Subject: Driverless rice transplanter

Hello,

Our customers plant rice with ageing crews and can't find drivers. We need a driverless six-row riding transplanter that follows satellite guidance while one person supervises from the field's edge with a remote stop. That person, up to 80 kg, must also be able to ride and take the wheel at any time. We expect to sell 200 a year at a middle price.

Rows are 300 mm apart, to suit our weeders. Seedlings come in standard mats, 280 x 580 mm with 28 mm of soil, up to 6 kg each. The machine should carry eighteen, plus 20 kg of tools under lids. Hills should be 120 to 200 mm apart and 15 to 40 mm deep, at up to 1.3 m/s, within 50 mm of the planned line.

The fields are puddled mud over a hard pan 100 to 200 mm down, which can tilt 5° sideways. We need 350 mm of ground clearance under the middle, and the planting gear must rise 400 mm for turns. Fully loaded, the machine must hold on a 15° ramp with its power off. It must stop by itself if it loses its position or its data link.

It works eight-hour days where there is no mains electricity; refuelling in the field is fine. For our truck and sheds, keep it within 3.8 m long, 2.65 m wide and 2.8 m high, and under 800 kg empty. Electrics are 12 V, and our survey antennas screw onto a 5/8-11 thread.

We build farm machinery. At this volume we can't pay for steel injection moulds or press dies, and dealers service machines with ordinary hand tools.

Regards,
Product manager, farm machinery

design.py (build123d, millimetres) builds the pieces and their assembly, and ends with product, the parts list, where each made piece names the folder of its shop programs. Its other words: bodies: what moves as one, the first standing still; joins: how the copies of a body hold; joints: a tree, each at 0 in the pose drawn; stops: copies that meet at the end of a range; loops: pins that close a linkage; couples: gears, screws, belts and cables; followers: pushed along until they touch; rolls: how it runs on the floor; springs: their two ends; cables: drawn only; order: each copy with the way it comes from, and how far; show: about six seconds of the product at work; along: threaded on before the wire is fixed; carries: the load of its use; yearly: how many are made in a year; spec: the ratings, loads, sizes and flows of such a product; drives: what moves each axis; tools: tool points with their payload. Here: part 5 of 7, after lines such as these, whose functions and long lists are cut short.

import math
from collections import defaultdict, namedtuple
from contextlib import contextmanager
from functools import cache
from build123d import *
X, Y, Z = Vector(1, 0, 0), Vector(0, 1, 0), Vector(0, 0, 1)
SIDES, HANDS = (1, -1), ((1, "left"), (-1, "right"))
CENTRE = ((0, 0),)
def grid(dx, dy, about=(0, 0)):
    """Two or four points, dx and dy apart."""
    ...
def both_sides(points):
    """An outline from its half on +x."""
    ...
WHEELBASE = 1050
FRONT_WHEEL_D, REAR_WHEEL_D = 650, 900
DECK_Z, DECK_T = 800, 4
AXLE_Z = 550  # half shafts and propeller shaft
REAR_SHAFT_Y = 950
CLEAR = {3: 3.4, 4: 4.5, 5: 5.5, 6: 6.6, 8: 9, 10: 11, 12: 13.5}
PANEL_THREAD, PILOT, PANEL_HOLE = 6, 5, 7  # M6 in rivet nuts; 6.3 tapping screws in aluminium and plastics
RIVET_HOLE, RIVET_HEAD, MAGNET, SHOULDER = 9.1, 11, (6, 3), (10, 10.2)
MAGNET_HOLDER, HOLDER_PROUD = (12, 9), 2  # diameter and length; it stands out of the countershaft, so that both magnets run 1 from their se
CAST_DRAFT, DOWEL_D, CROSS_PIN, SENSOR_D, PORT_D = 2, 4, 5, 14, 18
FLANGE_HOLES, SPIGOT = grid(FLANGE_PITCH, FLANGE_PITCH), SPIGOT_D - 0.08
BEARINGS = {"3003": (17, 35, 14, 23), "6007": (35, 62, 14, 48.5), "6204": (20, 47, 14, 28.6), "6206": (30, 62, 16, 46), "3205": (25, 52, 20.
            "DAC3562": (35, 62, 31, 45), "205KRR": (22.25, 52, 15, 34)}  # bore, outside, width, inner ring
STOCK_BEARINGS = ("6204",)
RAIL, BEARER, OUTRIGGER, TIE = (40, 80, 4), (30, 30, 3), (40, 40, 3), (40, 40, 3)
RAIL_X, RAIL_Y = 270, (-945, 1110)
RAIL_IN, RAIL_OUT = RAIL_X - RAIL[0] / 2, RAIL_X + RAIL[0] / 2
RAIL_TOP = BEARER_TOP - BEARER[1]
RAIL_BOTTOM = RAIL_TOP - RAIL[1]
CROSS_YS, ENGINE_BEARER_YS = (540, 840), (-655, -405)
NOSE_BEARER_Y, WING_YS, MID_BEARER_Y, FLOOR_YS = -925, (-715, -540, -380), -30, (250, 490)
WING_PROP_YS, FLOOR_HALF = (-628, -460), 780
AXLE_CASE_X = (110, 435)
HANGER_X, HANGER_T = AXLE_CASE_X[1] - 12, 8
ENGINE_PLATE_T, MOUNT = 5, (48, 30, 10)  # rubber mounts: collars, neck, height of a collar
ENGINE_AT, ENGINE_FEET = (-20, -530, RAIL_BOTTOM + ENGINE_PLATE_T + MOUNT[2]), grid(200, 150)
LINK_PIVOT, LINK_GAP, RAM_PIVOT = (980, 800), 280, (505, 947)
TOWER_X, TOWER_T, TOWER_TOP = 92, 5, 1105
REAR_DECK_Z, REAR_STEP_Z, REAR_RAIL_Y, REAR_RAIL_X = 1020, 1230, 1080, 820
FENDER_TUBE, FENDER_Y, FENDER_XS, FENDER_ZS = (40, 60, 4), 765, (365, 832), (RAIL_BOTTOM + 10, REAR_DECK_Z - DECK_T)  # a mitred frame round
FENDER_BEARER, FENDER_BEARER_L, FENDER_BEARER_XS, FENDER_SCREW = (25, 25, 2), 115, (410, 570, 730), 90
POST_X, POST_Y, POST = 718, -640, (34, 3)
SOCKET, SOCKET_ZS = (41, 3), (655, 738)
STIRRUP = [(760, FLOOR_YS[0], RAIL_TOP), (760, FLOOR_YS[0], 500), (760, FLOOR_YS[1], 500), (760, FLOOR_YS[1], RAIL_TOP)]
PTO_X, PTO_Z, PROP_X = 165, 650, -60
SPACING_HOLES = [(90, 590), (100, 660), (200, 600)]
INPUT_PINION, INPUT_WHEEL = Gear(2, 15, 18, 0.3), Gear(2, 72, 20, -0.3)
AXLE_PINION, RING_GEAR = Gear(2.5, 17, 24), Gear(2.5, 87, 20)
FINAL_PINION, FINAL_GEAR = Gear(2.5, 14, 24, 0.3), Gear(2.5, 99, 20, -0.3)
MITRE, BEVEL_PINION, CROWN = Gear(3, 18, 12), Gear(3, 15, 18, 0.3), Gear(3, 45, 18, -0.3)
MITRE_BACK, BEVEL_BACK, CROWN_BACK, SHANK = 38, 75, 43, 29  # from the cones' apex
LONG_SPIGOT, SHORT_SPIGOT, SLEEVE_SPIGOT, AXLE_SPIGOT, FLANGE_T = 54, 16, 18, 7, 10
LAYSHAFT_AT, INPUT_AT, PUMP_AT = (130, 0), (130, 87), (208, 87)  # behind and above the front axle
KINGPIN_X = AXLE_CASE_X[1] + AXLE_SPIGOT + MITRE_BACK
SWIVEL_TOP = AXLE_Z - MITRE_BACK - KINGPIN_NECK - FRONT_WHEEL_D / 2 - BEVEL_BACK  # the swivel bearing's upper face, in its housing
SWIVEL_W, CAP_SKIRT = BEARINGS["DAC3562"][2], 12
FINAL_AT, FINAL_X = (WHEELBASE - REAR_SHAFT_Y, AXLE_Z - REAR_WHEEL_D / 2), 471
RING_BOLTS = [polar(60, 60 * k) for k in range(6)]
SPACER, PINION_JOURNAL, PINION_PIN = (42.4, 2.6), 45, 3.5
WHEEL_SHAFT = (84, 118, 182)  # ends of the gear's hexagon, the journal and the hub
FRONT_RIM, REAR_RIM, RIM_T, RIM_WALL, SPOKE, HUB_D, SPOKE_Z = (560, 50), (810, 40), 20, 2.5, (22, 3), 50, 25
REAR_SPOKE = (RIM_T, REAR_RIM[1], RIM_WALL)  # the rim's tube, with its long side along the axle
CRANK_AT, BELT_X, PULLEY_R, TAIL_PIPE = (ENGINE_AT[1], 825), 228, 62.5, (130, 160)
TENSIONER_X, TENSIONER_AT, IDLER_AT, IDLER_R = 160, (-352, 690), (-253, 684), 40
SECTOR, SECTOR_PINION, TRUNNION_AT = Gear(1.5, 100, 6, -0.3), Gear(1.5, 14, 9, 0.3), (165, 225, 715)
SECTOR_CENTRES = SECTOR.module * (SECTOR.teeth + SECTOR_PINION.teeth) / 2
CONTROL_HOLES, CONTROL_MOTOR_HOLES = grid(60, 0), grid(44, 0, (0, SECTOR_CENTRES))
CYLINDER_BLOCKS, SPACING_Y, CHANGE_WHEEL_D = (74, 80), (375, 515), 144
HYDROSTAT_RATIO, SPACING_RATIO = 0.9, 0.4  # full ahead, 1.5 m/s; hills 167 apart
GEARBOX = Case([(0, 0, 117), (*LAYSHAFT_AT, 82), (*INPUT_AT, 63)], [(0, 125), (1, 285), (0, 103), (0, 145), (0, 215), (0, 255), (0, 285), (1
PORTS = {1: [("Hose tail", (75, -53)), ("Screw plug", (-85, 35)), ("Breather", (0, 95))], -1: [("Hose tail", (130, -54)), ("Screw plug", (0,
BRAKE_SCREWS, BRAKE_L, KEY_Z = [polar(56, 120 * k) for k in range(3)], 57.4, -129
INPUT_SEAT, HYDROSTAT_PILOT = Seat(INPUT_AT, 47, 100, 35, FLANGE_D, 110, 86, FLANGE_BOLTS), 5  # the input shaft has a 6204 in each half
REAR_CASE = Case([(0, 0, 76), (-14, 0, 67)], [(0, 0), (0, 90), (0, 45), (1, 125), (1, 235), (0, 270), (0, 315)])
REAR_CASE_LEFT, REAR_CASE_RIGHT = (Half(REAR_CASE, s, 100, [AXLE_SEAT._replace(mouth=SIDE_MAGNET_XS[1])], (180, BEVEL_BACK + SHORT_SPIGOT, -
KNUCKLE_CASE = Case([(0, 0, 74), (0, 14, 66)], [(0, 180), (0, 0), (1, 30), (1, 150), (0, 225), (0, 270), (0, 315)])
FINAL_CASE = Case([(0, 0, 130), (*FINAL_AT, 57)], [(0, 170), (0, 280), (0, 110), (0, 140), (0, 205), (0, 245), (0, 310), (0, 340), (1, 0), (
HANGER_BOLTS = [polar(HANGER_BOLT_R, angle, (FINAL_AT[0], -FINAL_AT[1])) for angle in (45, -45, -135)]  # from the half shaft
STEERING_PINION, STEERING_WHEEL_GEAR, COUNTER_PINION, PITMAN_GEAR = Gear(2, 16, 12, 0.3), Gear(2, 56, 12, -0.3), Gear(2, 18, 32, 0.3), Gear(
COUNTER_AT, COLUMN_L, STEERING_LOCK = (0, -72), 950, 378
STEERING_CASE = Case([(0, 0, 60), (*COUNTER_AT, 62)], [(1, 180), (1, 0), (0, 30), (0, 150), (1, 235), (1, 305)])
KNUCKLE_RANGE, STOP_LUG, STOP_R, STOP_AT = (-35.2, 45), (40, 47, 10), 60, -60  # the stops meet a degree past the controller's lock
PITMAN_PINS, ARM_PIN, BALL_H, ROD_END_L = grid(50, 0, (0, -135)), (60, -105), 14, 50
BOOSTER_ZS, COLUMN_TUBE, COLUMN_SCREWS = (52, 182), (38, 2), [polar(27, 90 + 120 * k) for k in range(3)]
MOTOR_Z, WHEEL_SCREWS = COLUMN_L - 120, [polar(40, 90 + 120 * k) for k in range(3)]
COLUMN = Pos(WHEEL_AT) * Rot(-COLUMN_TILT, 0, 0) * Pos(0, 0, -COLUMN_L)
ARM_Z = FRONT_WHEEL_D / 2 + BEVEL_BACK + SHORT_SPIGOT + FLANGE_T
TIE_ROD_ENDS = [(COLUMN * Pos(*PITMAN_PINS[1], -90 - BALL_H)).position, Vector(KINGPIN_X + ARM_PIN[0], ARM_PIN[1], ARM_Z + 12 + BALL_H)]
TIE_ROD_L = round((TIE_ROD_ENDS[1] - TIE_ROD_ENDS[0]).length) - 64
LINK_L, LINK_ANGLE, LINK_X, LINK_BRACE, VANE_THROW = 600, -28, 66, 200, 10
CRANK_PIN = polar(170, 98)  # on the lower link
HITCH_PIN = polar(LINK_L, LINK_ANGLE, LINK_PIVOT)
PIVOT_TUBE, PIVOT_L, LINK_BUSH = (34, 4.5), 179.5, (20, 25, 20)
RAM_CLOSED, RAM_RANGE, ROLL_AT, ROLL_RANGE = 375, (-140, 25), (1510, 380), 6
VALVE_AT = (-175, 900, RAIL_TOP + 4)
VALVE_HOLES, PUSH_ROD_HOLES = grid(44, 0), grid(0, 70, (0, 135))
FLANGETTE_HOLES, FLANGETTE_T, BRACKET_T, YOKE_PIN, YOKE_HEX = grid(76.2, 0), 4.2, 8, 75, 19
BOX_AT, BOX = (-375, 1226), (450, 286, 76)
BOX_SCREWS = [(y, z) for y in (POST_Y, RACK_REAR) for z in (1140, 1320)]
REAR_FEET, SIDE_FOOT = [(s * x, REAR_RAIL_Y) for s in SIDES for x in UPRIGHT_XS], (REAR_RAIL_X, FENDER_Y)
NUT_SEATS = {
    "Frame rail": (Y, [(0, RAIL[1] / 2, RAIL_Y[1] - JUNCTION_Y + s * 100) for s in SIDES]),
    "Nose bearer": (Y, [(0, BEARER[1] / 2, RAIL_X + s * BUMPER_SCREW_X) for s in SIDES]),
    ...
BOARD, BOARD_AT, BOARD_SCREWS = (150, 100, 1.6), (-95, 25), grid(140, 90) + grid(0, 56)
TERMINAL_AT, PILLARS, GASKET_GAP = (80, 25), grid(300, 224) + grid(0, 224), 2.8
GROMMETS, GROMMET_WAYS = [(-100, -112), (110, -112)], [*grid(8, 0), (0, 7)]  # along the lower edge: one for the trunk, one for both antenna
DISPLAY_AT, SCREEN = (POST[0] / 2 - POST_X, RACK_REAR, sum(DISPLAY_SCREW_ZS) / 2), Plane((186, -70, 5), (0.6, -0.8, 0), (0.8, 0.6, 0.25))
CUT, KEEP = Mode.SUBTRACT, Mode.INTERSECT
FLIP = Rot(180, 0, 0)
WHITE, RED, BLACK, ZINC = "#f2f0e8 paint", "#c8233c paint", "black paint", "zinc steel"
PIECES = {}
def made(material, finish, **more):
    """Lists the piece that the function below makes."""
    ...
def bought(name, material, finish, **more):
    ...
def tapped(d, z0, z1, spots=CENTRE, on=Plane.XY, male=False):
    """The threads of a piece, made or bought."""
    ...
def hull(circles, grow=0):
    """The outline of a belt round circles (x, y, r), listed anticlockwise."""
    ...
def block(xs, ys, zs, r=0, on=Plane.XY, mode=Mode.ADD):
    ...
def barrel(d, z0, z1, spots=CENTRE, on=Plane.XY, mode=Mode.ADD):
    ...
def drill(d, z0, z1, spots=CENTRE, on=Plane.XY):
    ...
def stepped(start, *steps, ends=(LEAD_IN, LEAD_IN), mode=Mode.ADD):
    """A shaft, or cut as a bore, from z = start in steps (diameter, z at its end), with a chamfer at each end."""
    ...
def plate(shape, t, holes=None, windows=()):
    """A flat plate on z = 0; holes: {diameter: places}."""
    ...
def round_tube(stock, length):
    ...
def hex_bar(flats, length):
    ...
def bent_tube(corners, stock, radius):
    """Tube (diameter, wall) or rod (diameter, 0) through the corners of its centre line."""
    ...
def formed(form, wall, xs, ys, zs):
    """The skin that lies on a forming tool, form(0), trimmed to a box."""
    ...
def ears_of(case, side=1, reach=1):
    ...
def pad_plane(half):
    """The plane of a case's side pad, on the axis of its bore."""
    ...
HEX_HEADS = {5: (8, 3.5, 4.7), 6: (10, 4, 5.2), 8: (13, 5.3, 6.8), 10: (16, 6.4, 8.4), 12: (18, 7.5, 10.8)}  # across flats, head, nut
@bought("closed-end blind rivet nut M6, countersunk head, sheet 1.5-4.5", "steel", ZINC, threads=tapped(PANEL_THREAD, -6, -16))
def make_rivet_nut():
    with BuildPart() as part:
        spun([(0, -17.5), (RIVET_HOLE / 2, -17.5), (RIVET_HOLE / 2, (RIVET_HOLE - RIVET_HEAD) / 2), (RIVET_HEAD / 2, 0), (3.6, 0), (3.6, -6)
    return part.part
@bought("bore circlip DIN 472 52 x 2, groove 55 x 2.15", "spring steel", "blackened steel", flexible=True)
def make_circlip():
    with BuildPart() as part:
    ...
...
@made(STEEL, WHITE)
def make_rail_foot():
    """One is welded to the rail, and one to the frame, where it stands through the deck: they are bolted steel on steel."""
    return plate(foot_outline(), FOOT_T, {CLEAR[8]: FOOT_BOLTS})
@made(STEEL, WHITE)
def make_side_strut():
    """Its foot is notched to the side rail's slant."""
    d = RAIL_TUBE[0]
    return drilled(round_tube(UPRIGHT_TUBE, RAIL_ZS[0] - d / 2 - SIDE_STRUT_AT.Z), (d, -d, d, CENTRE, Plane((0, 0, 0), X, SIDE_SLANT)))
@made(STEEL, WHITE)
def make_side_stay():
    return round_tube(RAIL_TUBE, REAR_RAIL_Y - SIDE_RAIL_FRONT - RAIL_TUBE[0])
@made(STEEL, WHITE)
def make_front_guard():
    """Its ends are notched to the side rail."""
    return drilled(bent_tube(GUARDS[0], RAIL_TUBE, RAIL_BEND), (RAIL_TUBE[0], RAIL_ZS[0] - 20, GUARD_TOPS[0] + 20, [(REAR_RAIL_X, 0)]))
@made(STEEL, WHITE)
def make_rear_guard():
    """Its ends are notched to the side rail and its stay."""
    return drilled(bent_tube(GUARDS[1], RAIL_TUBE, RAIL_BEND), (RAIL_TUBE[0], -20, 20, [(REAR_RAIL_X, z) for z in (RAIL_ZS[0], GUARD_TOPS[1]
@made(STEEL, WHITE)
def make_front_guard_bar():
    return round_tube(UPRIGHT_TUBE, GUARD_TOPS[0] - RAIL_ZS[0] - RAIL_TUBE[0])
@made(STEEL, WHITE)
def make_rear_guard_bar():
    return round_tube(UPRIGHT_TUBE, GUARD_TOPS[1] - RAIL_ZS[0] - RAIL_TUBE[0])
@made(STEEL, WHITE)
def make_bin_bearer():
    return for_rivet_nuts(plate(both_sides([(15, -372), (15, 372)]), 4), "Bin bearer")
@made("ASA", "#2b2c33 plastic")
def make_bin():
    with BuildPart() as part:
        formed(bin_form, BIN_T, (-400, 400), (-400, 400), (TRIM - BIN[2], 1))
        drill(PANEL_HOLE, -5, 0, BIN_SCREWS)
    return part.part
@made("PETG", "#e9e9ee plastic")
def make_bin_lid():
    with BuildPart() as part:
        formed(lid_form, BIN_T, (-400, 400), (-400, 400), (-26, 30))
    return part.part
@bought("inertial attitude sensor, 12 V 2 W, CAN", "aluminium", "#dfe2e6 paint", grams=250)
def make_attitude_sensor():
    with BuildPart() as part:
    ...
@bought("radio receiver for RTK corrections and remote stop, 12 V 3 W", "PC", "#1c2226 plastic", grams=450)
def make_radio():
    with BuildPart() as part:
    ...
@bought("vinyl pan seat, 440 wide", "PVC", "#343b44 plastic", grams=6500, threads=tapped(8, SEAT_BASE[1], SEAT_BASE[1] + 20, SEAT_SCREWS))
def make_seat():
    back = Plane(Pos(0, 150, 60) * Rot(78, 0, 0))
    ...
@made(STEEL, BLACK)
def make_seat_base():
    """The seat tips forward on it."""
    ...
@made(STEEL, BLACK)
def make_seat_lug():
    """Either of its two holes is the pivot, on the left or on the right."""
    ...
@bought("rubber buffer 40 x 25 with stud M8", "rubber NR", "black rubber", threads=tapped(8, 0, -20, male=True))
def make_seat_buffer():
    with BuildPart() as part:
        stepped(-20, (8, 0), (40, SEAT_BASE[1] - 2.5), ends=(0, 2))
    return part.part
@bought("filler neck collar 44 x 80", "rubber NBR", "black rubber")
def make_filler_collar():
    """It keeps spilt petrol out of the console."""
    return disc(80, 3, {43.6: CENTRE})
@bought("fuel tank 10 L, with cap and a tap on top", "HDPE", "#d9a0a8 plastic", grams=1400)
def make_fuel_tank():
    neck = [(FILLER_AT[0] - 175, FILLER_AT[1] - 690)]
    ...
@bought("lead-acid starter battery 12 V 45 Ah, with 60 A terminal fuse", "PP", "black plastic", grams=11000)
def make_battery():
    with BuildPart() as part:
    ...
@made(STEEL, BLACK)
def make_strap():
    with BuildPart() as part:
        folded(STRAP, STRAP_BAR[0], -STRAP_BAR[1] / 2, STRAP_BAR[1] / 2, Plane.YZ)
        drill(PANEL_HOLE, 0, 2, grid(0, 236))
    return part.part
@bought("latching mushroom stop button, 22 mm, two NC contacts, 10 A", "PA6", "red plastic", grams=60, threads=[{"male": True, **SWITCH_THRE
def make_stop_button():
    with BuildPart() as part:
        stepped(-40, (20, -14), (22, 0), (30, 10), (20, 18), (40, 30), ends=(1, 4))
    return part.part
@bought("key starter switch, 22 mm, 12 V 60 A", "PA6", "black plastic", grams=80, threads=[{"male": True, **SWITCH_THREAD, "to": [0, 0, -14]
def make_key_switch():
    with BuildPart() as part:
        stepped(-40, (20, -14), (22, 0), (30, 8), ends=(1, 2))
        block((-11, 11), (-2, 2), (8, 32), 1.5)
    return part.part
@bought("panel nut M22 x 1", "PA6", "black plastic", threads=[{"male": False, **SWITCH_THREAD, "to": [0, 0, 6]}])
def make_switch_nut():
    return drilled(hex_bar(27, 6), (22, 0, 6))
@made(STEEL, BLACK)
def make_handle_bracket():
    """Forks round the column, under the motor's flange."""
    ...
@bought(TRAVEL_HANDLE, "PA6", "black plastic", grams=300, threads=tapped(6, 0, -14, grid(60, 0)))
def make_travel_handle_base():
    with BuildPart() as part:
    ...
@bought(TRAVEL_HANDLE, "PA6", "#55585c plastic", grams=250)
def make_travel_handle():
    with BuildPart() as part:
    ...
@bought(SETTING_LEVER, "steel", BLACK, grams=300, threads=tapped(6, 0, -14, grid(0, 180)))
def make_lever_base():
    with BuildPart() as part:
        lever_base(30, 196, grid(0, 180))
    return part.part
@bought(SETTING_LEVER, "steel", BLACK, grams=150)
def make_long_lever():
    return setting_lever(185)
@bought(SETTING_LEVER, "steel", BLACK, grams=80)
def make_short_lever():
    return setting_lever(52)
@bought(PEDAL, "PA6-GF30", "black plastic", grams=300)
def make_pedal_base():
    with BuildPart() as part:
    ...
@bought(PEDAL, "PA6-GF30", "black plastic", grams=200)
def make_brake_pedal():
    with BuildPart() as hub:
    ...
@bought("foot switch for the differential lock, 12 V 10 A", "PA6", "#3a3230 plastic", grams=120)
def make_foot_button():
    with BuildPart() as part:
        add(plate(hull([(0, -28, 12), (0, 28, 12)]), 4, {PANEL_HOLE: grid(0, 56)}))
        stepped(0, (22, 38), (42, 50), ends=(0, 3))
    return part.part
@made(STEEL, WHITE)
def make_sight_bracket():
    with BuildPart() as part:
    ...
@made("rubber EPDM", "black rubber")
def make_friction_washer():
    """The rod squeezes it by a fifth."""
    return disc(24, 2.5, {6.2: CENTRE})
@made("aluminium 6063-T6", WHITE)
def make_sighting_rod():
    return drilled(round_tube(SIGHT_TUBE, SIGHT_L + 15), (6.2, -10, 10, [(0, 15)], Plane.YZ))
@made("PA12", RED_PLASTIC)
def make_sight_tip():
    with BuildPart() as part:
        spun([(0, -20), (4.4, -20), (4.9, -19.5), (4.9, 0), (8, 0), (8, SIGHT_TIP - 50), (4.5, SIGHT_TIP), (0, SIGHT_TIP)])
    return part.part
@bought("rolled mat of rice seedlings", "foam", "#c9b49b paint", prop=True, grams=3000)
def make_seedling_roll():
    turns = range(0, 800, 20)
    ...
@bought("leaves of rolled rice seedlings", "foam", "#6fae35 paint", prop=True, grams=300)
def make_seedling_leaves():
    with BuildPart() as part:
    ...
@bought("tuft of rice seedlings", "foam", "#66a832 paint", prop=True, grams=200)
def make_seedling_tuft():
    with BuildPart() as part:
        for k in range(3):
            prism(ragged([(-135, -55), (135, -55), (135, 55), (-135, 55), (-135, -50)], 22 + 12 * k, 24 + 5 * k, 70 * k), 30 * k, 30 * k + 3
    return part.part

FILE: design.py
# Electrics

@made("aluminium 5052-H32", "#dde3e1 paint")
def make_box_plate():
    edge = [(x, y, 8) for x, y in ((POST_Y - BOX_AT[0] - 16, -146), (228, -146), (228, 146), (POST_Y - BOX_AT[0] - 16, 146))]
    return plate(edge, 3, {PANEL_HOLE: [(y - BOX_AT[0], z - BOX_AT[1]) for y, z in BOX_SCREWS], 4.2: [(BOARD_AT[0] + x, BOARD_AT[1] + y) for x, y in BOARD_SCREWS],
                           CLEAR[6]: PILLARS + grid(80, 0, TERMINAL_AT), 26: GROMMETS})


def cover_form(grow):
    return tub_form(BOX, 3, 0.1, grow)


@made("ASA", "#dde3e1 plastic")
def make_box_cover():
    with BuildPart() as part:
        formed(cover_form, 3, (-300, 300), (-300, 300), (GASKET_GAP - BOX[2], 1))
        drill(CLEAR[6], -4, 0, PILLARS)
    return part.part


@made("aluminium 6061-T6", "aluminium")
def make_box_pillar():
    length = BOX[2] - 3
    return drilled(hex_bar(12, length), (6, 0, 18), (6, length - 18, length))


@made("FR4", "green plastic")
def make_controller_board():
    return plate([(x, y, 3) for x, y in both_sides([(BOARD[0] / 2, -BOARD[1] / 2), (BOARD[0] / 2, BOARD[1] / 2)])], BOARD[2], {3.2: BOARD_SCREWS})


@bought("STANDOFF M3x10", "steel", ZINC)
def make_standoff():
    return round_tube((4.2, 0.6), 10)


def grommet(bore, spots=CENTRE):
    with BuildPart() as part:
        stepped(-3, (32, 0), (26, 3), (32, 6))
        drill(bore, -3, 6, spots)
    return part.part


@bought("split sealing grommet IP66 for a 26 mm hole, one cable of 14 mm", "rubber EPDM", "black rubber")
def make_grommet():
    return grommet(14)


@bought("split sealing grommet IP66 for a 26 mm hole, three cables of 5 mm", "rubber EPDM", "black rubber")
def make_antenna_grommet():
    return grommet(5, GROMMET_WAYS)


@bought("self-adhesive closed-cell EPDM sponge strip 9 x 4, laid as a frame", "foam", "black rubber")
def make_box_gasket():
    """The cover's rim squeezes it by 30% when the cover meets its pillars."""
    with BuildPart() as part:
        with BuildSketch():
            RectangleRounded(BOX[0] + 5, BOX[1] + 5, 14)
            RectangleRounded(BOX[0] - 13, BOX[1] - 13, 5, mode=CUT)
        extrude(amount=4)
    return part.part


@bought("guidance terminal with dual-antenna RTK receiver, 12 V 8 W, CAN", "aluminium", "black paint", grams=700, threads=tapped(6, 0, 15, grid(80, 0)))
def make_terminal():
    with BuildPart() as part:
        block((-62, 62), (-52, 52), (0, 42), 8)
        for x in range(-48, 49, 12):
            block((x - 3, x + 3), (-60, 60), (35, 42), mode=CUT)
        barrel(12, -62, 62, grid(60, 0, (0, 18)), Plane.XZ)
        drill(6, 0, 15, grid(80, 0))
    return part.part


@bought("10-inch touch display with ball arm, 12 V 12 W, CAN", "PC", "#20262e plastic", grams=1500)
def make_display():
    with BuildPart() as part:
        block((-15, 15), (-40, 40), (0, 5), 8, Plane.YZ)
        drill(PANEL_HOLE, 0, 5, grid(0, 50), Plane.YZ)
        add(bent_tube([(2, 0, 0), (50, 0, 0), (120, -110, -10), SCREEN.origin], (20, 0), 30))
        block((-142, 142), (-95, 95), (-12, 18), 14, SCREEN)
        block((-112, 112), (-70, 70), (16, 18), 2, SCREEN, CUT)
        block((-60, 60), (-50, 50), (-24, -12), 10, SCREEN)
    return part.part


@bought("sealed fuse and relay box, 12 V 60 A, with run relay", "PA6", "black plastic", grams=600)
def make_junction_box():
    with BuildPart() as part:
        add(plate(hull([(0, -100, 14), (0, 100, 14)]), 4, {PANEL_HOLE: grid(0, 200)}))
        block((-28, 28), (-85, 85), (0, 64), 6)
    return part.part


# Assembly. Each copy is put in its place in the order of the line; this records its body, its joins and the way it comes in.
PLACES, BODIES = defaultdict(list), {"frame": []}
JOINS, JOINTS, COUPLES, LOOPS, STOPS, FOLLOWERS, SPRINGS, DRIVES, WHEELS, CABLES, ORDER = ([] for _ in range(11))
BENCHES, CARRIERS = [ORDER], ["frame"]
STANDARDS = {"Cap screw": "ISO4762 M", "Bolt": "ISO4017 M", "Button screw": "ISO7380 M", "Tapping screw": "TAPPING ", "Dowel": "ISO2338 ", "Nut": "ISO4032 M", "Lock nut": "ISO7040 M"}


def at(origin, z=Z, x=None):
    """The place whose Z and X point those ways."""
    return Plane(origin, x or (Y if abs(Vector(z).X) > 0.9 else X), z).location


def axis_of(place, way=Z):
    return (place * Pos(way)).position - place.position


def copy_at(name, place, body=None, **joins):
    PLACES[name].append(place)
    copy = f"{name}-{len(PLACES[name])}"
    BODIES.setdefault(body or CARRIERS[-1], []).append(copy)
    JOINS.extend([copy, other, kind] for kind, others in joins.items() for other in ([others] if isinstance(others, str) else others))
    return copy


def step(copies, way, travel, **more):
    BENCHES[-1].append({"put": list(copies), **({"path": way} if isinstance(way, list) else {"in_place": way} if isinstance(way, str) else {"from": way, "travel": travel}), **more})


def put(name, place=Location(), way=Z, travel=60, body=None, **joins):
    """way: a direction, 1 or -1 along the copy's own Z, a list of moves, or how it is laid in place."""
    copy = copy_at(name, place, body, **joins)
    step([copy], axis_of(place) * way if isinstance(way, int) else way, travel)
    return copy


@contextmanager
def bench(name, way, travel=100):
    """What is put inside is built aside, and goes in as one."""
    BENCHES.append([])
    yield
    steps = BENCHES.pop()
    BENCHES[-1].append({"group": name, "steps": steps})
    step(["@" + name], way, travel)


@contextmanager
def carried_by(body):
    CARRIERS.append(body)
    yield
    CARRIERS.pop()

def screws(kind, d, length, place, spots=CENTRE, z=0, body=None, by=(), **joins):
    """by: the moves that lead on from over the holes to the open."""
    name = f"{kind} {STANDARDS[kind].split(' ')[1]}{d}x{length}"
    PIECES[name] = {"bought": f"{STANDARDS[kind]}{d}x{length}", "finish": ZINC}
    copies = [copy_at(name, place * Pos(x, y, z), body, **joins) for x, y in spots]
    step(copies, [axis_of(place) * (length + 2), *by] if by else axis_of(place), length + 2)
    return copies


def panel_screws(place, spots, z, length=16, by=()):
    return screws("Button screw", PANEL_THREAD, length, place, spots, z, by=by)


def set_rivet_nuts(*hosts):
    for host in hosts:
        name, number = host.rsplit("-", 1)
        place, (way, points) = PLACES[name][int(number) - 1], NUT_SEATS[name]
        step([copy_at("Rivet nut", place * at(point, way), crimp=host) for point in points], axis_of(place, way), 20)


def tapping_screws(place, spots, z):
    return screws("Tapping screw", 6.3, 19, place, spots, z)


def nuts(d, place, spots=CENTRE, z=0, body=None, by=(), kind="Lock nut", proud=0):
    """Nuts that bear upward on the level z; proud: how far their bolts stand out."""
    PIECES[f"{kind} M{d}"] = {"bought": f"{STANDARDS[kind]}{d}", "finish": ZINC}
    copies, travel = [copy_at(f"{kind} M{d}", place * Pos(x, y, z) * FLIP, body) for x, y in spots], max(2 * d, proud + 2)
    step(copies, [axis_of(place) * -travel, *by] if by else -axis_of(place), travel)
    return copies


def through_bolts(place, spots, grip, length, by=(), d=8, kind="Bolt", body=None):
    """Bolts on the place, with lock nuts under the grip."""
    bolts = screws(kind, d, length, place, spots, body=body, by=by)
    nuts(d, place, spots, -grip, body, by, proud=length - grip)
    return bolts


def bearing(size, place, way, shaft, housing, turning, fixed=None, travel=60):
    """A ball bearing, pressed on its shaft and into its housing."""
    kind = "sealed hexagon-bore wide-ring" if size == "205KRR" else "sealed"
    name = f"BEARING {size}" if size in STOCK_BEARINGS else "{} ball bearing {}, {} x {} x {}".format(kind, size, *BEARINGS[size])
    PIECES[f"Inner ring {size}"] = PIECES[f"Outer ring {size}"] = {"bought": name, "material": "steel", "finish": "steel"}
    step([copy_at(f"Inner ring {size}", place, turning, press=shaft), copy_at(f"Outer ring {size}", place, fixed, press=housing)], axis_of(place) * way, travel)


def pinion_bearing(place, shaft, housing, turning):
    bearing("3205", place, -1, shaft, housing, turning)
    put("Circlip", place, -1, 20)


@contextmanager
def shaft_in_blind_seat(name, place, size, z, housing, body, travel):
    """No anvil reaches into a blind seat, so the shaft is built up on the press first. It drops into the case, which is warmed to 90 C, as is the lid."""
    with bench(coming(name).lower(), axis_of(place), travel):
        shaft = put(name, place, body=body)
        bearing(size, place * up(z), -1, shaft, housing, body)
        yield shaft


def seal(size, place, way, housing, body=None):
    name = "Seal {}x{}x{}".format(*size)
    PIECES[name] = {"bought": "multi-lip mud seal {} x {} x {}".format(*size), "material": "rubber NBR", "finish": "black rubber"}
    return put(name, place, way, body=body, press=housing)


def bush(size, place, housing, body=None):
    name = "Bush {}x{}x{}".format(*size)
    PIECES[name] = {"bought": "greased bronze collar bush {} x {} x {}".format(*size), "material": "phosphor bronze", "finish": "bronze"}
    return put(name, place, 1, size[2], body, press=housing)


def tube_plug(stock, place, tube):
    name = "Tube plug {}x{}".format(*stock)
    PIECES[name] = {"bought": "ribbed end plug for {} x {} tube".format(*stock), "material": "rubber EPDM", "finish": "black rubber"}
    put(name, place, 1, 15, press=tube)


def unit(place, way, *parts, travel=60):
    """The parts (name, body) of a bought unit, put in one step."""
    names = [copy_at(name, place, body) for name, body in parts]
    step(names, axis_of(place) * way if isinstance(way, int) else way, travel)
    return names


def cross_pin(place, z, length, through, body=None, by=()):
    """A spring pin along Y, through a hub and its shaft."""
    name = f"Spring pin {CROSS_PIN}x{length}"
    PIECES[name] = {"bought": f"slotted spring pin ISO 8752 {CROSS_PIN} x {length}, heavy duty, 17.54 kN", "material": "spring steel", "finish": "blackened steel"}
    return put(name, place * at((0, length / 2, z), Y), [axis_of(place, Y) * (length + 8), *by] if by else 1, length + 2, body, press=through)


def end_bolt(place, z, body=None, by=()):
    """Washer and bolt on a shaft's end."""
    put("End washer", place * Pos(0, 0, z), [axis_of(place) * 14, *by] if by else 1, 14, body)
    screws("Bolt", 10, 20, place, z=z + 4, body=body, by=by)


def close_case(case, place, lower, upper):
    for spot, halves in zip(ears_of(case)[:case.dowels], ([lower, upper], lower)):
        screws("Dowel", DOWEL_D, 20, place, [spot], -10, press=halves)
    screws("Cap screw", case.screw, 2 * case.ear - 4, place, ears_of(case)[case.dowels:], case.ear - 1)


def meshing(gear, mate, mate_angle, line):
    """The turn that sets a gear in mesh; line: its bearing from the mate."""
    pitch = 360 / gear.teeth
    return (line + 180 + pitch - (mate_angle - line) * mate.teeth / gear.teeth) % pitch - pitch / 2


def coming(name, ahead=1):
    """The name that a copy will have when it is put."""
    return f"{name}-{len(PLACES[name]) + ahead}"


def joint(name, kind, on, point, axis, **more):
    """Each joint has the name of the body that it moves."""
    JOINTS.append({"name": name, "type": kind, "on": on, "moves": name, "at": Vector(point), "axis": axis, **more})


def couple(follows, drive, ratio, between, **more):
    COUPLES.append({"follows": follows, "drive": drive, "between": list(between), **({"ratio": ratio} if ratio else {}), **more})


def drive(name, by, rated, peak, speed, **more):
    DRIVES.append({"joint": name, "by": list(by), "rated": rated, "peak": peak, "speed": speed, **more})


def copies(piece, name):
    return [place * piece for place in PLACES[name]]


def weld_fender_frame(s, rail):
    width, depth, _ = FENDER_TUBE
    x, low, top = s * (FENDER_XS[0] + depth / 2), FENDER_ZS[0] + depth / 2, FENDER_ZS[1]
    stub = put("Fender stub", at((s * RAIL_OUT, FENDER_Y, low), X * s, Y * s), X * s, weld=rail)
    post = put("Fender post", at((x, FENDER_Y, low), Z, -Y * s), weld=stub)
    arm = put("Fender bracket", at((x, FENDER_Y, top - depth / 2), X * s, Y * s), weld=post)
    for x, way in [(s * x, way) for x in FENDER_BEARER_XS for way in SIDES]:
        put("Fender bearer", at((x, FENDER_Y + way * width / 2, top - FENDER_BEARER[1] / 2), Y * way, -X * way), 1, weld=arm)
    put("Rail foot", Pos(s * SIDE_FOOT[0], SIDE_FOOT[1], top), weld=arm)


def weld_frame():
    mid, bearer_z = (RAIL_TOP + RAIL_BOTTOM) / 2, RAIL_TOP + BEARER[1] / 2
    outward = lambda s, x, y, z: at((s * x, y, z), X * s, Y * s)
    rails = {-1: put("Frame rail", at((-RAIL_X, RAIL_Y[1], mid), -Y))}
    members = [put("Cross member", at((-RAIL_IN, y, mid), X), X, weld=[rails[-1], coming("Frame rail")]) for y in CROSS_YS]
    rails[1] = put("Frame rail", at((RAIL_X, RAIL_Y[1], mid), -Y), X)
    both, props = list(rails.values()), []
    bearers = [put("Engine bearer", at((-RAIL_OUT, y, RAIL_BOTTOM - 20), X), -Z, weld=both) for y in ENGINE_BEARER_YS]
    put("Engine plate", Pos(*ENGINE_AT[:2], RAIL_BOTTOM), weld=bearers)
    put("Tensioner lug", across(TENSIONER_X - BRACKET_T, TENSIONER_AT), Y, weld=bearers[1])
    front = put("Front tube", at((-365, -880, RAIL_BOTTOM - 15), X), -Z, weld=both)
    put("Nose bearer", at((-RAIL_X, NOSE_BEARER_Y, bearer_z), X), weld=both)
    floor = [put("Floor bearer", at((-FLOOR_HALF, y, bearer_z), X), weld=both) for y in FLOOR_YS]
    towers = [put("Tower plate", at((x, 0, 0), X), weld=members) for x in (TOWER_X, -TOWER_X - TOWER_T)]
    tie = put("Tower tie", at((-TOWER_X, RAM_PIVOT[0] - 55, RAM_PIVOT[1]), X), -Y, weld=towers)
    for x in (13, -21):
        put("Ram lug", at((x, *RAM_PIVOT), X), Y, weld=tie)
    put("Seat plate", Pos(0, 0, TOWER_TOP), weld=towers)
    for s, rail in rails.items():
        put("Lashing eye", at((s * 368 - 3, -880, RAIL_BOTTOM - 15), X), X * s, weld=front)
        for y in (0, REAR_SHAFT_Y):
            arm = put("Axle outrigger", outward(s, RAIL_OUT, y, mid), X * s, weld=rail)
            cheek = put("Rear hanger" if y else "Axle hanger", across(s * (HANGER_X - HANGER_T / 2) - HANGER_T / 2, (y, AXLE_Z)), X * s, weld=arm)
        for y, z in HANGER_BOLTS:
            put("Hanger pad", at((s * HANGER_X, REAR_SHAFT_Y + y, AXLE_Z + z), X * s), 1, weld=cheek)
        arm = put("Rack outrigger", outward(s, RAIL_OUT, POST_Y, RAIL_BOTTOM + 22), X * s, weld=rail)
        put("Rack socket", Pos(s * POST_X, POST_Y, SOCKET_ZS[0]), X * s, weld=arm)
        put("Step prop", at((s * 670 - 2.5, POST_Y + 20, RAIL_BOTTOM + 6), X), Y, weld=arm)
        props += [put("Wing bearer", outward(s, RAIL_IN, y, bearer_z) * spin(180), weld=rail) for y in WING_PROP_YS]
        for y in WING_YS:
            put("Wing bearer", outward(s, RAIL_IN, y, bearer_z), weld=rail)
        put("Wing tip prop", at((s * 450, WING_YS[0] - BEARER[0] / 2, bearer_z), -Y), -Y, weld=coming("Wing bearer", 1 - len(WING_YS)))
        put("Step bearer", outward(s, RAIL_IN, MID_BEARER_Y, bearer_z), weld=rail)
        put("Stirrup", Pos((s - 1) * STIRRUP[0][0], 0, 0), -Z, weld=floor)
        weld_fender_frame(s, rail)
        put("Shelf", Pos(s * 175, 0, RAIL_TOP), weld=members)
        put("Rear post", Pos(s * (RAIL_X - 12), REAR_RAIL_Y, RAIL_TOP), weld=[rail, coming("Rear bearer")])
    bearer = put("Rear bearer", at((-800, REAR_RAIL_Y, REAR_STEP_Z - DECK_T - 20), X))
    for spot in REAR_FEET:
        put("Rail foot", Pos(*spot, REAR_STEP_Z - DECK_T), weld=bearer)
    bracket = put("Steering bracket", COLUMN * up(46), -1, 160, weld=both)
    for s in SIDES:
        put("Steering rib", COLUMN * at((0, 47 * s + 3, BOOSTER_ZS[0]), -Y), axis_of(COLUMN), 200, weld=bracket)
    put("Valve plate", Pos(VALVE_AT) * up(-4), weld=rails[-1])
    put("Spacing box hanger", at((0, CROSS_YS[0] - 20, 0), -Y), -Y, weld=members[0])
    put("Bearing hanger", at((PTO_X, CROSS_YS[1] - 20, PTO_Z), -Y), -Y, weld=members[1])
    set_rivet_nuts(*[copy for copy in BODIES["frame"] if copy.rsplit("-", 1)[0] in NUT_SEATS and copy not in props])


def up(z):
    return Pos(0, 0, z)


def spin(angle):
    return Rot(0, 0, angle)


def flange_screws(place, z, length=25, spots=FLANGE_HOLES, by=()):
    return screws("Cap screw", 8, length, place, spots, z, by=by)


def axle_screws(out):
    """They come in beside the axle case, two from above and two from below."""
    for way, spots in zip((-Y, Y), (FLANGE_HOLES[::2], FLANGE_HOLES[1::2])):
        flange_screws(out, AXLE_CASE_X[0] + 12, spots=spots, by=[axis_of(out, way) * 300])


def hanger_screws(s, y, grip, holes, by):
    """The screws of an axle case's outer flange, through a plate of that grip."""
    flange_screws(at((s * (HANGER_X - grip), y, AXLE_Z), -X * s), 0, 35 if grip else 25, [(u, -s * v) for u, v in holes], by)


def column_screws(place, length, slide):
    """They come in beside the column, one by one."""
    for spot in COLUMN_SCREWS:
        screws("Cap screw", 6, length, place, [spot], by=[axis_of(place) * slide, axis_of(place, Vector(spot)) * 5])


def fit_carrier(apex, name, spigot, pinion, back, body, clipped=False):
    """A bevel pinion in its carrier; the place's Z leads out of the case."""
    seat = apex * up(back)
    with bench(coming(name).lower(), axis_of(apex), spigot + 25):
        housing = put(name, seat)
        pinion_bearing(seat, coming(pinion), housing, body)
        gear = put(pinion, apex, -1, body=body)
        if clipped:
            put("Shaft circlip", seat * up(BEARINGS["3205"][2]), 1, body=body)
        seal((25, 40, 7), seat * up(22.8 if clipped else 21.6), 1, housing)
    flange_screws(seat, spigot + FLANGE_T)
    return gear


def fit_magnet(face, shaft, body):
    holder = put("Magnet holder", face, 1, 15, body, glue=shaft)
    put("Sensor magnet", face * up(-MAGNET[1]), 1, 10, body, glue=holder)


def fit_wheel(place, end, body):
    """A spoked wheel on the shaft at that place."""
    centre = place * up(WHEEL_SHAFT[1] + SPOKE_Z)
    with carried_by(body):
        with bench(body, axis_of(place)):
            hub = put("Wheel hub", centre)
            spokes = [put(f"{end} spoke", centre * spin(60 * k) * at((HUB_D / 2, 0, 0), X), axis_of(place), weld=hub) for k in range(6)]
            put("Spoke plate", centre * up((SPOKE[0] if end == "Front" else REAR_SPOKE[1]) / 2), 1, weld=[hub, *spokes])
            ring = put(f"{end} rim", centre, 1, weld=spokes)
            WHEELS.append([body, put(f"{end} tyre", centre, 1, 100, glue=ring)])
        end_bolt(place, WHEEL_SHAFT[2])


def build_gearbox(box):
    """With the two mitre pinions that leave it to the rear."""
    lay, first = box * Pos(*LAYSHAFT_AT), box * Pos(*INPUT_AT) * spin(meshing(INPUT_PINION, INPUT_WHEEL, 0, 90))
    right = put("Gearbox right", box * FLIP)
    bearing("6206", box * up(-103), 1, coming("Differential"), right, "differential")
    bearing("6204", first * up(-100), 1, coming("Input shaft"), right, "input shaft")
    with shaft_in_blind_seat("Layshaft", lay, "6204", -106, right, "layshaft", 280) as shaft:
        fit_magnet(lay * up(105), shaft, "layshaft")
    mitres = [put("Mitre wheel", lay * up(PROP_X), X, 210, "layshaft")]
    with bench("differential", X, 220), carried_by("differential"):
        put("Differential", box)
        ring = put("Ring gear", box * up(-RING_GEAR.width), X, 130)
        screws("Cap screw", 8, 30, box * FLIP, RING_BOLTS, 32)
    with carried_by("layshaft"):
        pinion, wheel = put("Axle pinion", lay * up(-22), X, 140), put("Input wheel", lay * up(2), X, 120)
        mitres.append(put("Mitre wheel", lay * up(-PROP_X) * FLIP, X, 100))
    driver = put("Input shaft", first, X, 220, "input shaft")
    with bench("gearbox lid", X, 140):
        left = put("Gearbox left", box)
        bearing("6206", box * up(87), -1, "Differential-1", left, "differential")
        bearing("6204", lay * up(92), -1, shaft, left, "layshaft")
        bearing("6204", first * up(INPUT_SEAT.mouth), -1, driver, left, "input shaft")
    close_case(GEARBOX, box, right, left)
    put("Angle sensor", lay * up(AXLE_CASE_X[0]), X)
    brake = box * Pos(*INPUT_AT) * FLIP * up(AXLE_CASE_X[0])
    seal((20, 35, 7), brake * up(-8), 1, right)
    put("Brake key", first, axis_of(first, X), 10, "input shaft")
    step([copy_at("Brake", brake), copy_at("Brake rotor", first * FLIP * up(AXLE_CASE_X[0]), "input shaft")], -X, 40)
    screws("Cap screw", 6, 65, brake, BRAKE_SCREWS, BRAKE_L)
    for name, place in (("differential", box), ("layshaft", lay), ("input shaft", first)):
        joint(name, "hinge", "frame", place.position, X)
    couple("layshaft", "input shaft", -INPUT_PINION.teeth / INPUT_WHEEL.teeth, (wheel, driver))
    couple("differential", "layshaft", -AXLE_PINION.teeth / RING_GEAR.teeth, (ring, pinion))
    for s, body, mitre in zip((-1, 1), ("propeller shaft", "take-off"), mitres):
        apex = at((-s * PROP_X, LAYSHAFT_AT[0], AXLE_Z), Y)
        joint(body, "hinge", "frame", apex.position, Y)
        couple(body, "layshaft", s, (fit_carrier(apex, "Long carrier", LONG_SPIGOT, "Mitre pinion", MITRE_BACK, body), mitre))


def build_front_corner(s, hand):
    """Axle case, head, kingpin and knuckle; gives the wheel shaft's place."""
    out, knuckle, shaft, wheel = at((0, 0, AXLE_Z), X * s, Y * s), f"{hand} knuckle", f"{hand} kingpin shaft", f"{hand} front wheel"
    apex, down = out * up(KINGPIN_X) * FLIP, Pos(s * KINGPIN_X, 0, AXLE_Z) * FLIP
    put("Half shaft", out * up(79.5), 1, body="differential")
    with bench(f"{hand} front axle", X * s, 360):
        case = put("Axle case", out * up(AXLE_CASE_X[0]))
        seal((30, 52, 8), out * up(AXLE_CASE_X[0] + 1.5) * FLIP, 1, case)
        pinion_bearing(apex * up(MITRE_BACK), coming("Mitre pinion"), case, "differential")
        driver = put("Mitre pinion", apex, -1, body="differential")
    axle_screws(out)
    put("Axle head", Pos(s * KINGPIN_X, 0, AXLE_Z - HEAD_PAD.origin.Z) * spin(90 - 90 * s), X * s)
    hanger_screws(s, 0, 0, FLANGE_HOLES[:1], [-Y * 300])
    with bench(f"{hand} kingpin", -Z):
        pin = put("Kingpin", down * up(MITRE_BACK))
        # The kingpin's bore passes no anvil: the bearing is pressed on the pinion first, with the circlip loose between them.
        # They drop into the kingpin, which is warmed to 90 C, and angled pliers set the circlip behind the teeth.
        with bench(f"{hand} kingpin pinion", Z, 60):
            mitre = put("Mitre pinion", down, body=shaft)
            put("Circlip", down * up(MITRE_BACK), 1, 40)
            bearing("3205", down * up(MITRE_BACK), 1, mitre, pin, shaft)
    under = MITRE_BACK + SLEEVE_SPIGOT + FLANGE_T
    put("Lock plate", at((s * KINGPIN_X, 0, AXLE_Z - under - 3 - 3 * s), Z * s, X * s), -Z)
    flange_screws(down, under + 6, 30)
    low = Pos(s * KINGPIN_X, 0, FRONT_WHEEL_D / 2)
    hub, swivel = at((s * (KINGPIN_X - CROWN_BACK), 0, FRONT_WHEEL_D / 2), X * s, Y * s), low * up(BEVEL_BACK)
    with bench(f"{hand} swivel cap", -Z), carried_by(knuckle):
        cap = put("Swivel cap", swivel * up(SWIVEL_TOP))
        seal((40, 55, 8), swivel * up(SWIVEL_TOP + 2), 1, cap)
    bearing("DAC3562", swivel * up(SWIVEL_TOP - SWIVEL_W), -1, pin, [], "frame", knuckle)
    put("Kingpin nut", swivel * up(SWIVEL_TOP - SWIVEL_W) * FLIP, 1, 20)
    with bench(knuckle, -Z, 120), carried_by(knuckle):
        body = put("Knuckle", hub)
        bearing("6206", hub * up(WHEEL_SHAFT[0]), -1, coming("Wheel shaft"), body, wheel, travel=110)
        axle = put("Wheel shaft", hub, -1, 180, wheel)
        crown = put("Crown wheel", hub * up(CROWN_BACK) * FLIP, 1, 110, wheel)
        seal((30, 52, 8), hub * up(102), 1, body)
        with bench(f"{hand} knuckle cover", -X * s):
            cover = put("Knuckle cover", hub * FLIP)
            bearing("6206", hub * up(-16), 1, axle, cover, wheel)
        close_case(KNUCKLE_CASE, hub, cover, body)
        with bench(f"{hand} swivel", Z):
            housing = put("Swivel housing", swivel)
            pinion_bearing(swivel, coming("Bevel pinion"), housing, shaft)
            pinion = put("Bevel pinion", low * spin(90 - 90 * s), -Z, body=shaft)
        with bench(f"{hand} steering arm", Z):
            arm = put("Steering arm", at((s * KINGPIN_X, 0, ARM_Z + 6 - 6 * s), Z * s, X * s))
            put("Lock lug", Pos(s * KINGPIN_X, 0, ARM_Z + 12) * spin(s * (STOP_AT + 90) - 90) * across(STOP_R), weld=arm)
        flange_screws(swivel, SHORT_SPIGOT + FLANGE_T + 12, 35)
        put("Kingpin shaft", swivel * up(-0.5), Z, 90, shaft)
    joint(knuckle, "hinge", "frame", low.position, Z, range=sorted(s * angle for angle in KNUCKLE_RANGE))
    joint(shaft, "hinge", "frame", low.position, Z)
    joint(wheel, "hinge", knuckle, hub.position, X)
    couple(shaft, "differential", -s, (mitre, driver))
    couple(wheel, shaft, s * BEVEL_PINION.teeth / CROWN.teeth, (crown, pinion))
    return hub


def build_rear_axle():
    """Gives the places of the two wheel shafts."""
    box, hubs = at((0, REAR_SHAFT_Y, AXLE_Z), X), []
    right = put("Rear case right", box * FLIP)
    bearing("6206", box * up(-103), 1, coming("Clutch crown wheel"), right, "rear shaft")
    put("Side clutch magnet", box * FLIP, X, 100, press=right)
    crown = put("Clutch crown wheel", box, X, 120, "rear shaft")
    with bench("rear case lid", X, 120):
        left = put("Rear case left", box)
        put("Side clutch magnet", box, -X, 100, press=left)
    bearing("6206", box * up(87), 1, crown, left, "rear shaft")
    close_case(REAR_CASE, box, right, left)
    pad = box * pad_plane(REAR_CASE_LEFT).location
    put("Rear case lid", pad, 1)
    flange_screws(pad, FLANGE_T)
    put("Cable gland", pad * up(FLANGE_T), 1, 15)
    pinion = fit_carrier(at((PROP_X, REAR_SHAFT_Y, AXLE_Z), -Y), "Short carrier", SHORT_SPIGOT, "Bevel pinion", BEVEL_BACK, "propeller shaft")
    joint("rear shaft", "hinge", "frame", box.position, X)
    couple("rear shaft", "propeller shaft", BEVEL_PINION.teeth / CROWN.teeth, (crown, pinion))
    for s, hand in HANDS:
        out, wheel = at((0, REAR_SHAFT_Y, AXLE_Z), X * s, Y * s), f"{hand} rear wheel"
        end, final = out * up(AXLE_CASE_X[1] + AXLE_SPIGOT), at((s * FINAL_X, WHEELBASE, REAR_WHEEL_D / 2), X * s, Z if s > 0 else -Y)
        hub = final * spin(meshing(FINAL_GEAR, FINAL_PINION, 270 if s > 0 else 0, 225)) * up(-14)
        put("Half shaft", out * up(79.5), 1, body="rear shaft")
        with bench(f"{hand} rear axle", X * s, 360):
            case = put("Axle case", out * up(AXLE_CASE_X[0]))
            seal((30, 52, 8), out * up(AXLE_CASE_X[0] + 1.5) * FLIP, 1, case)
            pinion_bearing(end * FLIP, coming("Final pinion"), case, "rear shaft")
            with bench(f"{hand} final pinion", X * s), carried_by("rear shaft"):
                driver = put("Final pinion", end)
                cross_pin(end, PINION_PIN, 28, driver)
        axle_screws(out)
        inner = put("Final case inner", final * FLIP, -1)
        hanger_screws(s, REAR_SHAFT_Y, 0, FLANGE_HOLES[:1], [-Y * 300])
        with shaft_in_blind_seat("Wheel shaft", hub, "6206", -16, inner, wheel, 80) as axle:
            put("Short spacer", hub, 1, 180, wheel)
            gear = put("Final gear", hub * up(4), 1, 180, wheel)
            put("Long spacer", hub * up(24), 1, 180, wheel)
            bearing("6206", hub * up(WHEEL_SHAFT[0]), 1, axle, coming("Final case outer"), wheel, travel=100)
        with bench(f"{hand} final drive lid", X * s, 180):
            outer = put("Final case outer", final)
            bearing("3205", end * up(PINION_JOURNAL), -1, driver, outer, "rear shaft")
            seal((30, 52, 8), hub * up(102), 1, outer)
        close_case(FINAL_CASE, final, inner, outer)
        joint(wheel, "hinge", "frame", hub.position, X)
        couple(wheel, "rear shaft", -FINAL_PINION.teeth / FINAL_GEAR.teeth, (gear, driver))
        hubs.append(hub)
    return hubs


def fit_hydrostat(box):
    """With its speed control; gives the pump's pulley."""
    top, turn = Pos(TRUNNION_AT), meshing(INPUT_PINION, INPUT_WHEEL, 0, 90)
    parts = [copy_at("Hydrostat", box), copy_at("Pump shaft", box, "pump"), copy_at("Hydrostat output", box * Pos(*INPUT_AT) * spin(turn), "input shaft"), copy_at("Swash trunnion", top, "speed control")]
    step(parts, X, 60)
    flange_screws(box * Pos(*INPUT_AT), AXLE_CASE_X[0] + FLANGE_T)
    pulley = put("Pulley", box * Pos(*PUMP_AT, BELT_X), X, body="pump", press=parts[1])
    motor = top * Pos(0, SECTOR_CENTRES)
    with bench("speed control", Z):
        put("Control bracket", top)
        servo = [copy_at("Travel motor", motor), copy_at("Travel motor pinion", motor * spin(meshing(SECTOR_PINION, SECTOR, 90, 90)), "travel motor")]
        step(servo, -Z, 30)
        screws("Cap screw", 6, 16, top, CONTROL_MOTOR_HOLES, 4)
    screws("Cap screw", 6, 16, top, CONTROL_HOLES, 4)
    sector = put("Control plate", top * up(12) * spin(90), body="speed control")
    end_bolt(top, 12 + SECTOR.width, "speed control")
    joint("pump", "hinge", "frame", (box * Pos(*PUMP_AT)).position, X)
    joint("speed control", "hinge", "frame", TRUNNION_AT, Z, range=[-18, 18])
    joint("travel motor", "hinge", "frame", motor.position, Z)
    couple("travel motor", "speed control", -SECTOR.teeth / SECTOR_PINION.teeth, (servo[1], sector))
    couple("input shaft", "pump", -HYDROSTAT_RATIO, parts[2:0:-1], unit=True)  # the speed control varies it from full ahead to full astern
    drive("speed control", servo, 16, 27, 33, brake=True)
    return pulley


def fit_drive():
    box = at((0, 0, AXLE_Z), X)
    with bench("running gear", [(-Y - Z) * 60, -Z * 400]):
        build_gearbox(box)
        hubs = [build_front_corner(s, hand) for s, hand in HANDS]
        pulley = fit_hydrostat(box)
        for s in SIDES:
            for name, (y, z) in PORTS[s]:
                put(name, at((s * AXLE_CASE_X[0], y, AXLE_Z + z), X * s), 1, 15)
        put("Take off shaft", at((-PROP_X, LAYSHAFT_AT[0] + MITRE_BACK - 0.5, AXLE_Z), Y), Y, 80, "take-off")
        gears = [copy_at("Spacing gearbox", at((0, SPACING_Y[1], 0), -Y)), copy_at("Spacing input", at((-PROP_X, SPACING_Y[0], AXLE_Z), Y), "take-off"),
                 copy_at("Spacing output", at((PTO_X, SPACING_Y[1], PTO_Z), -Y), "planting shaft")]
        step(gears, Y, 40)
        put("Propeller shaft", at((PROP_X, LAYSHAFT_AT[0] + MITRE_BACK - 0.5, AXLE_Z), Y), Y, 80, "propeller shaft")
        with bench("rear axle", Y, 40):
            hubs += build_rear_axle()
    for s in SIDES:
        for y in (0, REAR_SHAFT_Y):
            hanger_screws(s, y, HANGER_T, FLANGE_HOLES[1:2], [-Y * 40, -Z * 600])
            hanger_screws(s, y, HANGER_T, FLANGE_HOLES[2:], [Y * 40, -Z * 600])
        screws("Bolt", 12, 40, at((s * (HANGER_X - HANGER_T), REAR_SHAFT_Y, AXLE_Z), -X * s), [(y, -s * z) for y, z in HANGER_BOLTS])
    screws("Cap screw", 8, 25, at((0, SPACING_Y[1] + 5, 0), Y), [(x, -z) for x, z in SPACING_HOLES])
    joint("planting shaft", "hinge", "frame", (PTO_X, SPACING_Y[1], PTO_Z), Y)
    couple("planting shaft", "take-off", -SPACING_RATIO, gears[:0:-1], unit=True)
    for hub, (end, (_, hand)) in zip(hubs, [(end, hand) for end in ("Front", "Rear") for hand in HANDS]):
        fit_wheel(hub, end, f"{hand} {end.lower()} wheel")
    step([copy_at("Engine mount", Pos(ENGINE_AT) * Pos(*p) * FLIP, snap="Engine plate-1") for p in ENGINE_FEET], Z, 30)
    step([copy_at("Tensioner", across(0)), copy_at("Tensioner roller", across(BELT_X, IDLER_AT), "belt idler")], Z, 150)
    screws("Bolt", 10, 40, across(TENSIONER_X - BRACKET_T, TENSIONER_AT) * FLIP)
    joint("belt idler", "hinge", "frame", (BELT_X, *IDLER_AT), X)
    with bench("engine", Z, 200):
        engine = unit(Pos(ENGINE_AT), Z, ("Engine", None), ("Crankshaft", "engine"))
        driver = put("Pulley", at((BELT_X, *CRANK_AT), X), X, body="engine", press=engine[1])
    screws("Bolt", 10, 40, Pos(ENGINE_AT) * FLIP, ENGINE_FEET, 2 * MOUNT[2] + ENGINE_PLATE_T)
    belt = put("Drive belt", at((BELT_X, 0, 0), X), "wound")
    joint("engine", "hinge", "frame", (0, *CRANK_AT), X)
    couple("pump", "engine", None, (pulley, driver), belt=belt)
    drive("engine", engine, 37, 43, 21600, brake=True)  # the brake acts behind the hydrostat, on the input shaft


def fit_tie_rod(s, hand):
    inner, outer = (Vector(s * p.X, p.Y, p.Z) for p in TIE_ROD_ENDS)
    way, rod, knuckle = (outer - inner).normalized(), f"{hand} tie rod", f"{hand} knuckle"
    ends = [(inner, way, -axis_of(COLUMN), "pitman"), (outer, -way, Z, knuckle)]
    with bench(rod, [-Y * 60, -X * s * 20, -Y * 1000]), carried_by(rod):
        put("Tie rod", Plane((inner + outer - way * TIE_ROD_L) / 2, z_dir=way).location)
        for point, toward, pin, body in ends:
            nuts(12, Plane(point + toward * (ROD_END_L + HEX_HEADS[12][2]), z_dir=toward).location, kind="Nut")
            eye = at(point, pin - toward * pin.dot(toward), toward)
            step([copy_at("Rod end", eye), copy_at("Rod end ball", at(point, pin), body)], -toward, 30)
    for point, _, pin, body in ends:
        screws("Bolt", 12, 40, at(point, pin), z=BALL_H, body=body)
    joint(rod, "ball", "pitman", inner, way)
    LOOPS.append({"type": "ball", "between": [rod, knuckle], "at": outer, "axis": Z})


def fit_steering():
    counter = COLUMN * Pos(*COUNTER_AT) * spin(turn := meshing(COUNTER_PINION, PITMAN_GEAR, 0, 270))
    first = COLUMN * spin(meshing(STEERING_PINION, STEERING_WHEEL_GEAR, turn, 90))
    along = axis_of(COLUMN)
    with bench("steering gear", [-along * 3, -Y * 60, -Z * 200]):
        lower = put("Steering case lower", COLUMN * FLIP)
        # The gears overlap, so both shafts are built up on the press, and drop into the warmed case in mesh.
        with bench("steering train", along, 110):
            output = put("Pitman shaft", COLUMN * FLIP, body="pitman")
            for z in (-42, -58):
                bearing("6206", COLUMN * up(z), -1, output, lower, "pitman", travel=70)
            with carried_by("pitman"):
                big = put("Pitman gear", COLUMN * FLIP * up(2), -1, press=output)
                end_bolt(COLUMN, -2)
            with bench("countershaft", -axis_of(COLUMN, Y), 80):
                shaft = put("Countershaft", counter, body="countershaft")
                bearing("6204", counter * up(-40), -1, shaft, lower, "countershaft")
                with carried_by("countershaft"):
                    small, wheel = put("Counter pinion", counter * up(10) * FLIP, -1, 70, press=shaft), put("Counter wheel", counter * up(10), 1)
                bearing("6204", counter * up(26), 1, shaft, [], "countershaft")
                fit_magnet(counter * up(39 + HOLDER_PROUD), shaft, "countershaft")
        seal((30, 52, 8), COLUMN * FLIP * up(60), 1, lower)
        with carried_by("pitman"):
            put("Pitman", COLUMN * up(-90), -1, press=output)
            end_bolt(COLUMN * FLIP, 90)
        upper = put("Steering case upper", COLUMN, 1, 100)
        close_case(STEERING_CASE, COLUMN, lower, upper)
        put("Angle sensor", counter * up(46), 1)
    with bench("booster", along):
        step([copy_at("Booster", COLUMN), spindle := copy_at("Booster shaft", first, "steering")], Z, 10)
        pinion = put("Steering pinion", first * up(10), -1, body="steering")
        cross_pin(first, 28, 28, [pinion, spindle], "steering")
    flange_screws(COLUMN, BOOSTER_ZS[0] + FLANGE_T, 30)
    with bench("column", along):
        tube = put("Column tube", COLUMN * up(BOOSTER_ZS[1] + 6))
        put("Column flange", COLUMN * up(BOOSTER_ZS[1]), -1, weld=tube)
        put("Column flange", COLUMN * up(MOTOR_Z - 6), 1, weld=tube)
    column_screws(COLUMN * up(BOOSTER_ZS[1] + 6), 16, 420)
    put("Steering shaft", first * up(BOOSTER_ZS[1] - 29.5), 1, 700, "steering")
    joint("steering", "hinge", "frame", COLUMN.position, along, range=[-STEERING_LOCK, STEERING_LOCK])
    joint("countershaft", "hinge", "frame", counter.position, along)
    joint("pitman", "hinge", "frame", COLUMN.position, along)
    couple("countershaft", "steering", -STEERING_PINION.teeth / STEERING_WHEEL_GEAR.teeth, (wheel, pinion))
    couple("pitman", "countershaft", -COUNTER_PINION.teeth / PITMAN_GEAR.teeth, (big, small))
    for s, hand in HANDS:
        fit_tie_rod(s, hand)


def fit_steering_wheel():
    """The motor and the wheel go on over the dash."""
    top = PLACES["Booster shaft"][0] * up(MOTOR_Z)
    motor = [copy_at("Steering motor", COLUMN * up(MOTOR_Z)), copy_at("Steering rotor", top, "steering")]
    step(motor, axis_of(COLUMN), 60)
    put("Steering wheel", top * up(COLUMN_L - MOTOR_Z), 1, body="steering")
    screws("Cap screw", 6, 20, top, WHEEL_SCREWS, 72, "steering")
    drive("steering", motor, 10, 20, 600)


def across(x, point=(0, 0)):
    """The place at x whose XY is the machine's (y, z)."""
    return at((x, *point), X)


def bushed_tube(place, **joins):
    tube = put("Pivot tube", place * up(-PIVOT_L / 2), 1, PIVOT_L + 10, **joins)
    for end in (place, place * FLIP):
        bush(LINK_BUSH, end * up(PIVOT_L / 2), tube)


def flange_bearing(seat, shaft, body, travel):
    JOINS.append([unit(seat, 1, ("Flange bearing", None), ("Flange bearing ring", body), travel=travel)[1], shaft, "press"])
    through_bolts(seat * up(FLANGETTE_T), FLANGETTE_HOLES, FLANGETTE_T + BRACKET_T, 25, kind="Cap screw")


def fit_pin(name, place, half, body=None, by=()):
    put(name, place * up(-half), [axis_of(place) * (-2 * half - 2), *by] if by else -1, 2 * half + 2, body)
    end_bolt(place, half, body, [Vector(-move.X, move.Y, move.Z) for move in by])

def fit_lift():
    lower = across(0, LINK_PIVOT) * spin(LINK_ANGLE)
    upper, pin = up(LINK_GAP) * lower, lower * Pos(*CRANK_PIN)
    foot = Vector(0, *RAM_PIVOT)
    along = (pin.position - foot).normalized()
    step(ram := [copy_at("Ram barrel", at(foot, along), "ram barrel"), copy_at("Ram rod", at(pin.position, along), "ram")], along, 650)
    for name, place, plates, tubes in (("lift", lower, [("Lower link", LINK_X, 8), ("Bell crank", 13, 8)], (0, LINK_BRACE, LINK_L)), ("top link", upper, [("Top link", LINK_X, 5)], (0, LINK_L))):
        with bench(name, axis_of(lower, X), 150), carried_by(name):
            first = put("Pivot tube", place * up(-PIVOT_L / 2))
            cheeks = [put(piece, place * up(s * (x + t / 2) - t / 2), s, 100, weld=first) for piece, x, t in plates[::-1] for s in SIDES]
            if name == "lift":
                put("Lift vane", place * Pos(-VANE_THROW, 0, PIVOT_L / 2 - 3), 1, weld=first)
            for end in (place, place * FLIP):
                bush(LINK_BUSH, end * up(PIVOT_L / 2), first)
            for brace in tubes[1:-1]:
                put("Pivot tube", place * Pos(brace, 0, -PIVOT_L / 2), 1, PIVOT_L, weld=cheeks)
            bushed_tube(place * Pos(LINK_L, 0), weld=cheeks[-2:])
        fit_pin("Link pin", place, TOWER_X + TOWER_T)
    fit_pin("Ram pin", across(0, RAM_PIVOT), 21)
    fit_pin("Ram pin", pin, 21, "lift")
    put("Vane sensor", across(TOWER_X + TOWER_T, (LINK_PIVOT[0], LINK_PIVOT[1] + 50)), X)
    valve, rod = unit(Pos(VALVE_AT), Z, ("Lift valve", None), ("Valve spool", "valve")), unit(Pos(VALVE_AT), Y, ("Valve actuator", None), ("Valve actuator rod", "valve"))
    screws("Cap screw", 6, 16, Pos(VALVE_AT) * Rot(0, 180, 0), VALVE_HOLES + PUSH_ROD_HOLES, 4)
    joint("ram barrel", "hinge", "frame", foot, X)
    joint("ram", "slide", "ram barrel", pin.position, along, range=RAM_RANGE)
    joint("lift", "hinge", "frame", lower.position, X)
    joint("top link", "hinge", "frame", upper.position, X)
    joint("hitch", "hinge", "lift", (0, *HITCH_PIN), X)
    joint("valve", "slide", "frame", (Pos(VALVE_AT) * SPOOL.location).position, Y, range=[-8, 8])
    LOOPS.extend([{"between": ["ram", "lift"], "at": pin.position, "axis": X}, {"between": ["top link", "hitch"], "at": Vector(0, *HITCH_PIN) + Z * LINK_GAP, "axis": X}])
    drive("ram", ram, 10700, 10700, 60, brake=True)  # 140 bar on the rod side; the unit's weight lowers it
    drive("valve", rod, 200, 300, 30, brake=True)
